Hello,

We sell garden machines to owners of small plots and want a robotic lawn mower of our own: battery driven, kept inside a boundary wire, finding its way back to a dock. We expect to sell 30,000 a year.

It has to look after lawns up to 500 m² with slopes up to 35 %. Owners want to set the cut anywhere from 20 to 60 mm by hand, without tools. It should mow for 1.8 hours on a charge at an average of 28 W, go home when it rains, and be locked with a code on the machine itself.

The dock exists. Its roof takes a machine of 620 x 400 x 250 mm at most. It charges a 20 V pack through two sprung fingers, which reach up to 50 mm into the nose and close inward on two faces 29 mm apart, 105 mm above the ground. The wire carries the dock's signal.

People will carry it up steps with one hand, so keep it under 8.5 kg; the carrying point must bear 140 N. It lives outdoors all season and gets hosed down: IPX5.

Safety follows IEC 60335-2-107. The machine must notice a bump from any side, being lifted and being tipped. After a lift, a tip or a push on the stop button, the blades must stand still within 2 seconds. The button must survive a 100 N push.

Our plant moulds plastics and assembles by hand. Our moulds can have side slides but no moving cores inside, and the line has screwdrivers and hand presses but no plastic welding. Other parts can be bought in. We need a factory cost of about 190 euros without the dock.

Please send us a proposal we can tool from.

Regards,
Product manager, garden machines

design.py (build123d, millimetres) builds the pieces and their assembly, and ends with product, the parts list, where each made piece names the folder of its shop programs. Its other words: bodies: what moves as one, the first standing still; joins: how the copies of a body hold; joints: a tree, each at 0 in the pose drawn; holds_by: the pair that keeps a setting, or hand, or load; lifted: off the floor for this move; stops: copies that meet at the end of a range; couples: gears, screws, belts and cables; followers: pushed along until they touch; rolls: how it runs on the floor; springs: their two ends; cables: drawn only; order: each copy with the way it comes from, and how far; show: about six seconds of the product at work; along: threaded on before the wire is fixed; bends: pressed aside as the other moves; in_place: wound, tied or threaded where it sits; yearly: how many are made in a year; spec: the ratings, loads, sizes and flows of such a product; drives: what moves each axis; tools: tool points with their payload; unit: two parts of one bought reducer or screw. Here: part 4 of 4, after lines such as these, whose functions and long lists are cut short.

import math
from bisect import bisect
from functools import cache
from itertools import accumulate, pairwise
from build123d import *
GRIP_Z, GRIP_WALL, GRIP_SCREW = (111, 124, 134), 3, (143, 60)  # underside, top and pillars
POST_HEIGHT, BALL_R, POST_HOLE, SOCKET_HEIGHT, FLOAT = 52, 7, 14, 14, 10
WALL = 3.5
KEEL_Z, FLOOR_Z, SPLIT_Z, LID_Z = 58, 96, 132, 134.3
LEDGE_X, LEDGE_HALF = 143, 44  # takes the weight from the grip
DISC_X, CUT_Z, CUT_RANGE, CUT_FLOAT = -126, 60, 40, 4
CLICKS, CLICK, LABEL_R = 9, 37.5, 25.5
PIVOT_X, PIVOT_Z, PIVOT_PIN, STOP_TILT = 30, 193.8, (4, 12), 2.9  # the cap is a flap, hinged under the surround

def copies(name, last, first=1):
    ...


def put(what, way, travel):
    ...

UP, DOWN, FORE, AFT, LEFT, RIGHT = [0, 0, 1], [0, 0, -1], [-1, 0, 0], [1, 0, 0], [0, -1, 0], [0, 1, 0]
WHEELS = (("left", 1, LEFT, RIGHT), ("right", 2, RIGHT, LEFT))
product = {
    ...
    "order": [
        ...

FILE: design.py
        {"group": "lid", "steps": [
            {"put": ["Lid-1"]}, put("Display window-1", UP, 15), put("Key foil-1", UP, 15), put(copies("Rain probe", 2), UP, 20), put(["Breather-1", "Grommet-1"], UP, 20),
            put(copies("Probe terminal", 2), DOWN, 55), put(copies("Probe nut", 2), DOWN, 55),
            put("Stop spring-1", UP, 20), put("Stop plunger-1", UP, 25), put("Stop O-ring-1", DOWN, 70), put("Stop collar-1", DOWN, 70), put("Stop screw-1", DOWN, 75),
            put("Stop button-1", UP, 35), put("Hinge pin-1", LEFT, 20), put("Hinge pin-2", RIGHT, 20),
            {"group": "panel", "steps": [{"put": ["Panel board-1"]}, put("Display-1", UP, 15), put(["Stop switch-1", "Stop switch plunger-1"], UP, 15)]},
            put("@panel", DOWN, 60), put(copies("Panel board screw", 4), DOWN, 60), put(copies("Hall board", 3), DOWN, 50), put(copies("Hall board screw", 6), DOWN, 55)]},
        put("@lid", UP, 90), put(copies("Lid screw", 14), UP, 30),
        put("Stem O-ring-1", UP, 20), put("Detent spring-1", UP, 25), put("Detent ball-1", UP, 15), put("Dial-1", UP, 25), put("Dial screw-1", UP, 25), put("Dial label-1", UP, 15),
        *(step for k in (1, 2, 3, 4) for step in (
            {"group": f"post {k}", "steps": [{"put": [f"Post plate-{k}"]}, put(f"Post-{k}", UP, 10)]}, put(f"@post {k}", UP, 60))),
        put(copies("Post screw", 8), UP, 70),
        *(step for side, k, out, _ in WHEELS for step in (
            {"group": f"{side} wheel", "steps": [{"put": [f"Wheel bush-{k}"]}, put(f"Wheel-{k}", out, 30), {"put": [f"Tyre-{k}"], "in_place": "poured"}]},
            put(f"@{side} wheel", out, 45), put(f"Wheel washer-{k}", out, 25), put(f"Wheel nut-{k}", out, 25), put(f"Wheel face-{k}", out, 25))),
        {"group": "disc", "steps": [{"put": ["Disc-1"]}, put(copies("Blade insert", 3), DOWN, 15)]},
        put("@disc", DOWN, 25), put(copies("Disc screw", 3), DOWN, 20), put(copies("Blade", 3), DOWN, 15), put(copies("Blade screw", 3), DOWN, 20),
        {"group": "body", "steps": [
            {"put": ["Skirt-1"]}, put("Top shell-1", UP, 110), put(copies("Shell screw", 8), DOWN, 30), put("Rear insert-1", UP, 30), put(copies("Insert screw", 2), DOWN, 30),
            {"group": "surround", "steps": [
                {"put": ["Surround-1"]}, put("Badge-1", UP, 15), put("Lens-1", FORE, 25), put("Magnet-1", DOWN, 20), {"group": "headlight", "steps": [{"put": ["Light board-1"]}, put("Light plug-1", DOWN, 20)]}, put("@headlight", DOWN, 20), put(copies("Light board screw", 2), DOWN, 20)]},
            put("@surround", UP, 45), put(copies("Surround screw", 6), DOWN, 25), put(copies("Socket", 4), DOWN, 30), put(copies("Socket screw", 4), DOWN, 35),
            put(copies("Socket ring", 4), DOWN, 20), put("Magnet-2", DOWN, 20)]},
        put("@body", UP, 180), put("Grip-1", DOWN, 70), put(copies("Grip screw", 2), DOWN, 70),
        {"group": "battery", "steps": [{"put": ["Battery-1"]}, put("Battery pad-1", UP, 10), put("Battery plug-1", UP, 15)]}, put("@battery", DOWN, 60),
        {"group": "hatch", "steps": [{"put": ["Hatch-1"]}, put("Hatch seal-1", UP, 10)]},
        put("@hatch", DOWN, 20), put(copies("Hatch screw", 4), DOWN, 25),
    ],
    "show": [
        {"move": {"height dial": -5 * CLICK}, "seconds": 1.2},
        {"light": True, "seconds": 0.3},
        {"move": {"roll": 400, "blade disc": 2160}, "seconds": 2, "steady": True},
        {"move": {"body float": FLOAT / 2}, "seconds": 0.3},
        {"move": {"roll": 250, "body float": 0, "caster swivel": 180, "blade disc": 3240}, "seconds": 1.2},
        {"move": {"stop button": -STOP_TILT}, "seconds": 0.4},
        {"move": {"stop button": 0, "height dial": 0}, "seconds": 1},
    ],
    "spec": {"size": [550, 360, 230], "grams": 7300, "volts": 20, "watts": 28, "ip": 5, "run_hours": 1.8,
             "work": [{"drive": "height dial", "by": "hand", "out": "cutter lift", "travel": CUT_RANGE, "newtons": 8}],
             "loads": [{"on": "Tub-1", "newtons": 140, "way": UP, "at": [LEDGE_X - 10, 0, SPLIT_Z - WALL]},
                       {"on": "Grip-1", "newtons": 140, "way": UP, "at": [LEDGE_X - 10, 0, GRIP_Z[0]]}, {"joint": "stop button", "newtons": 100}]},
}
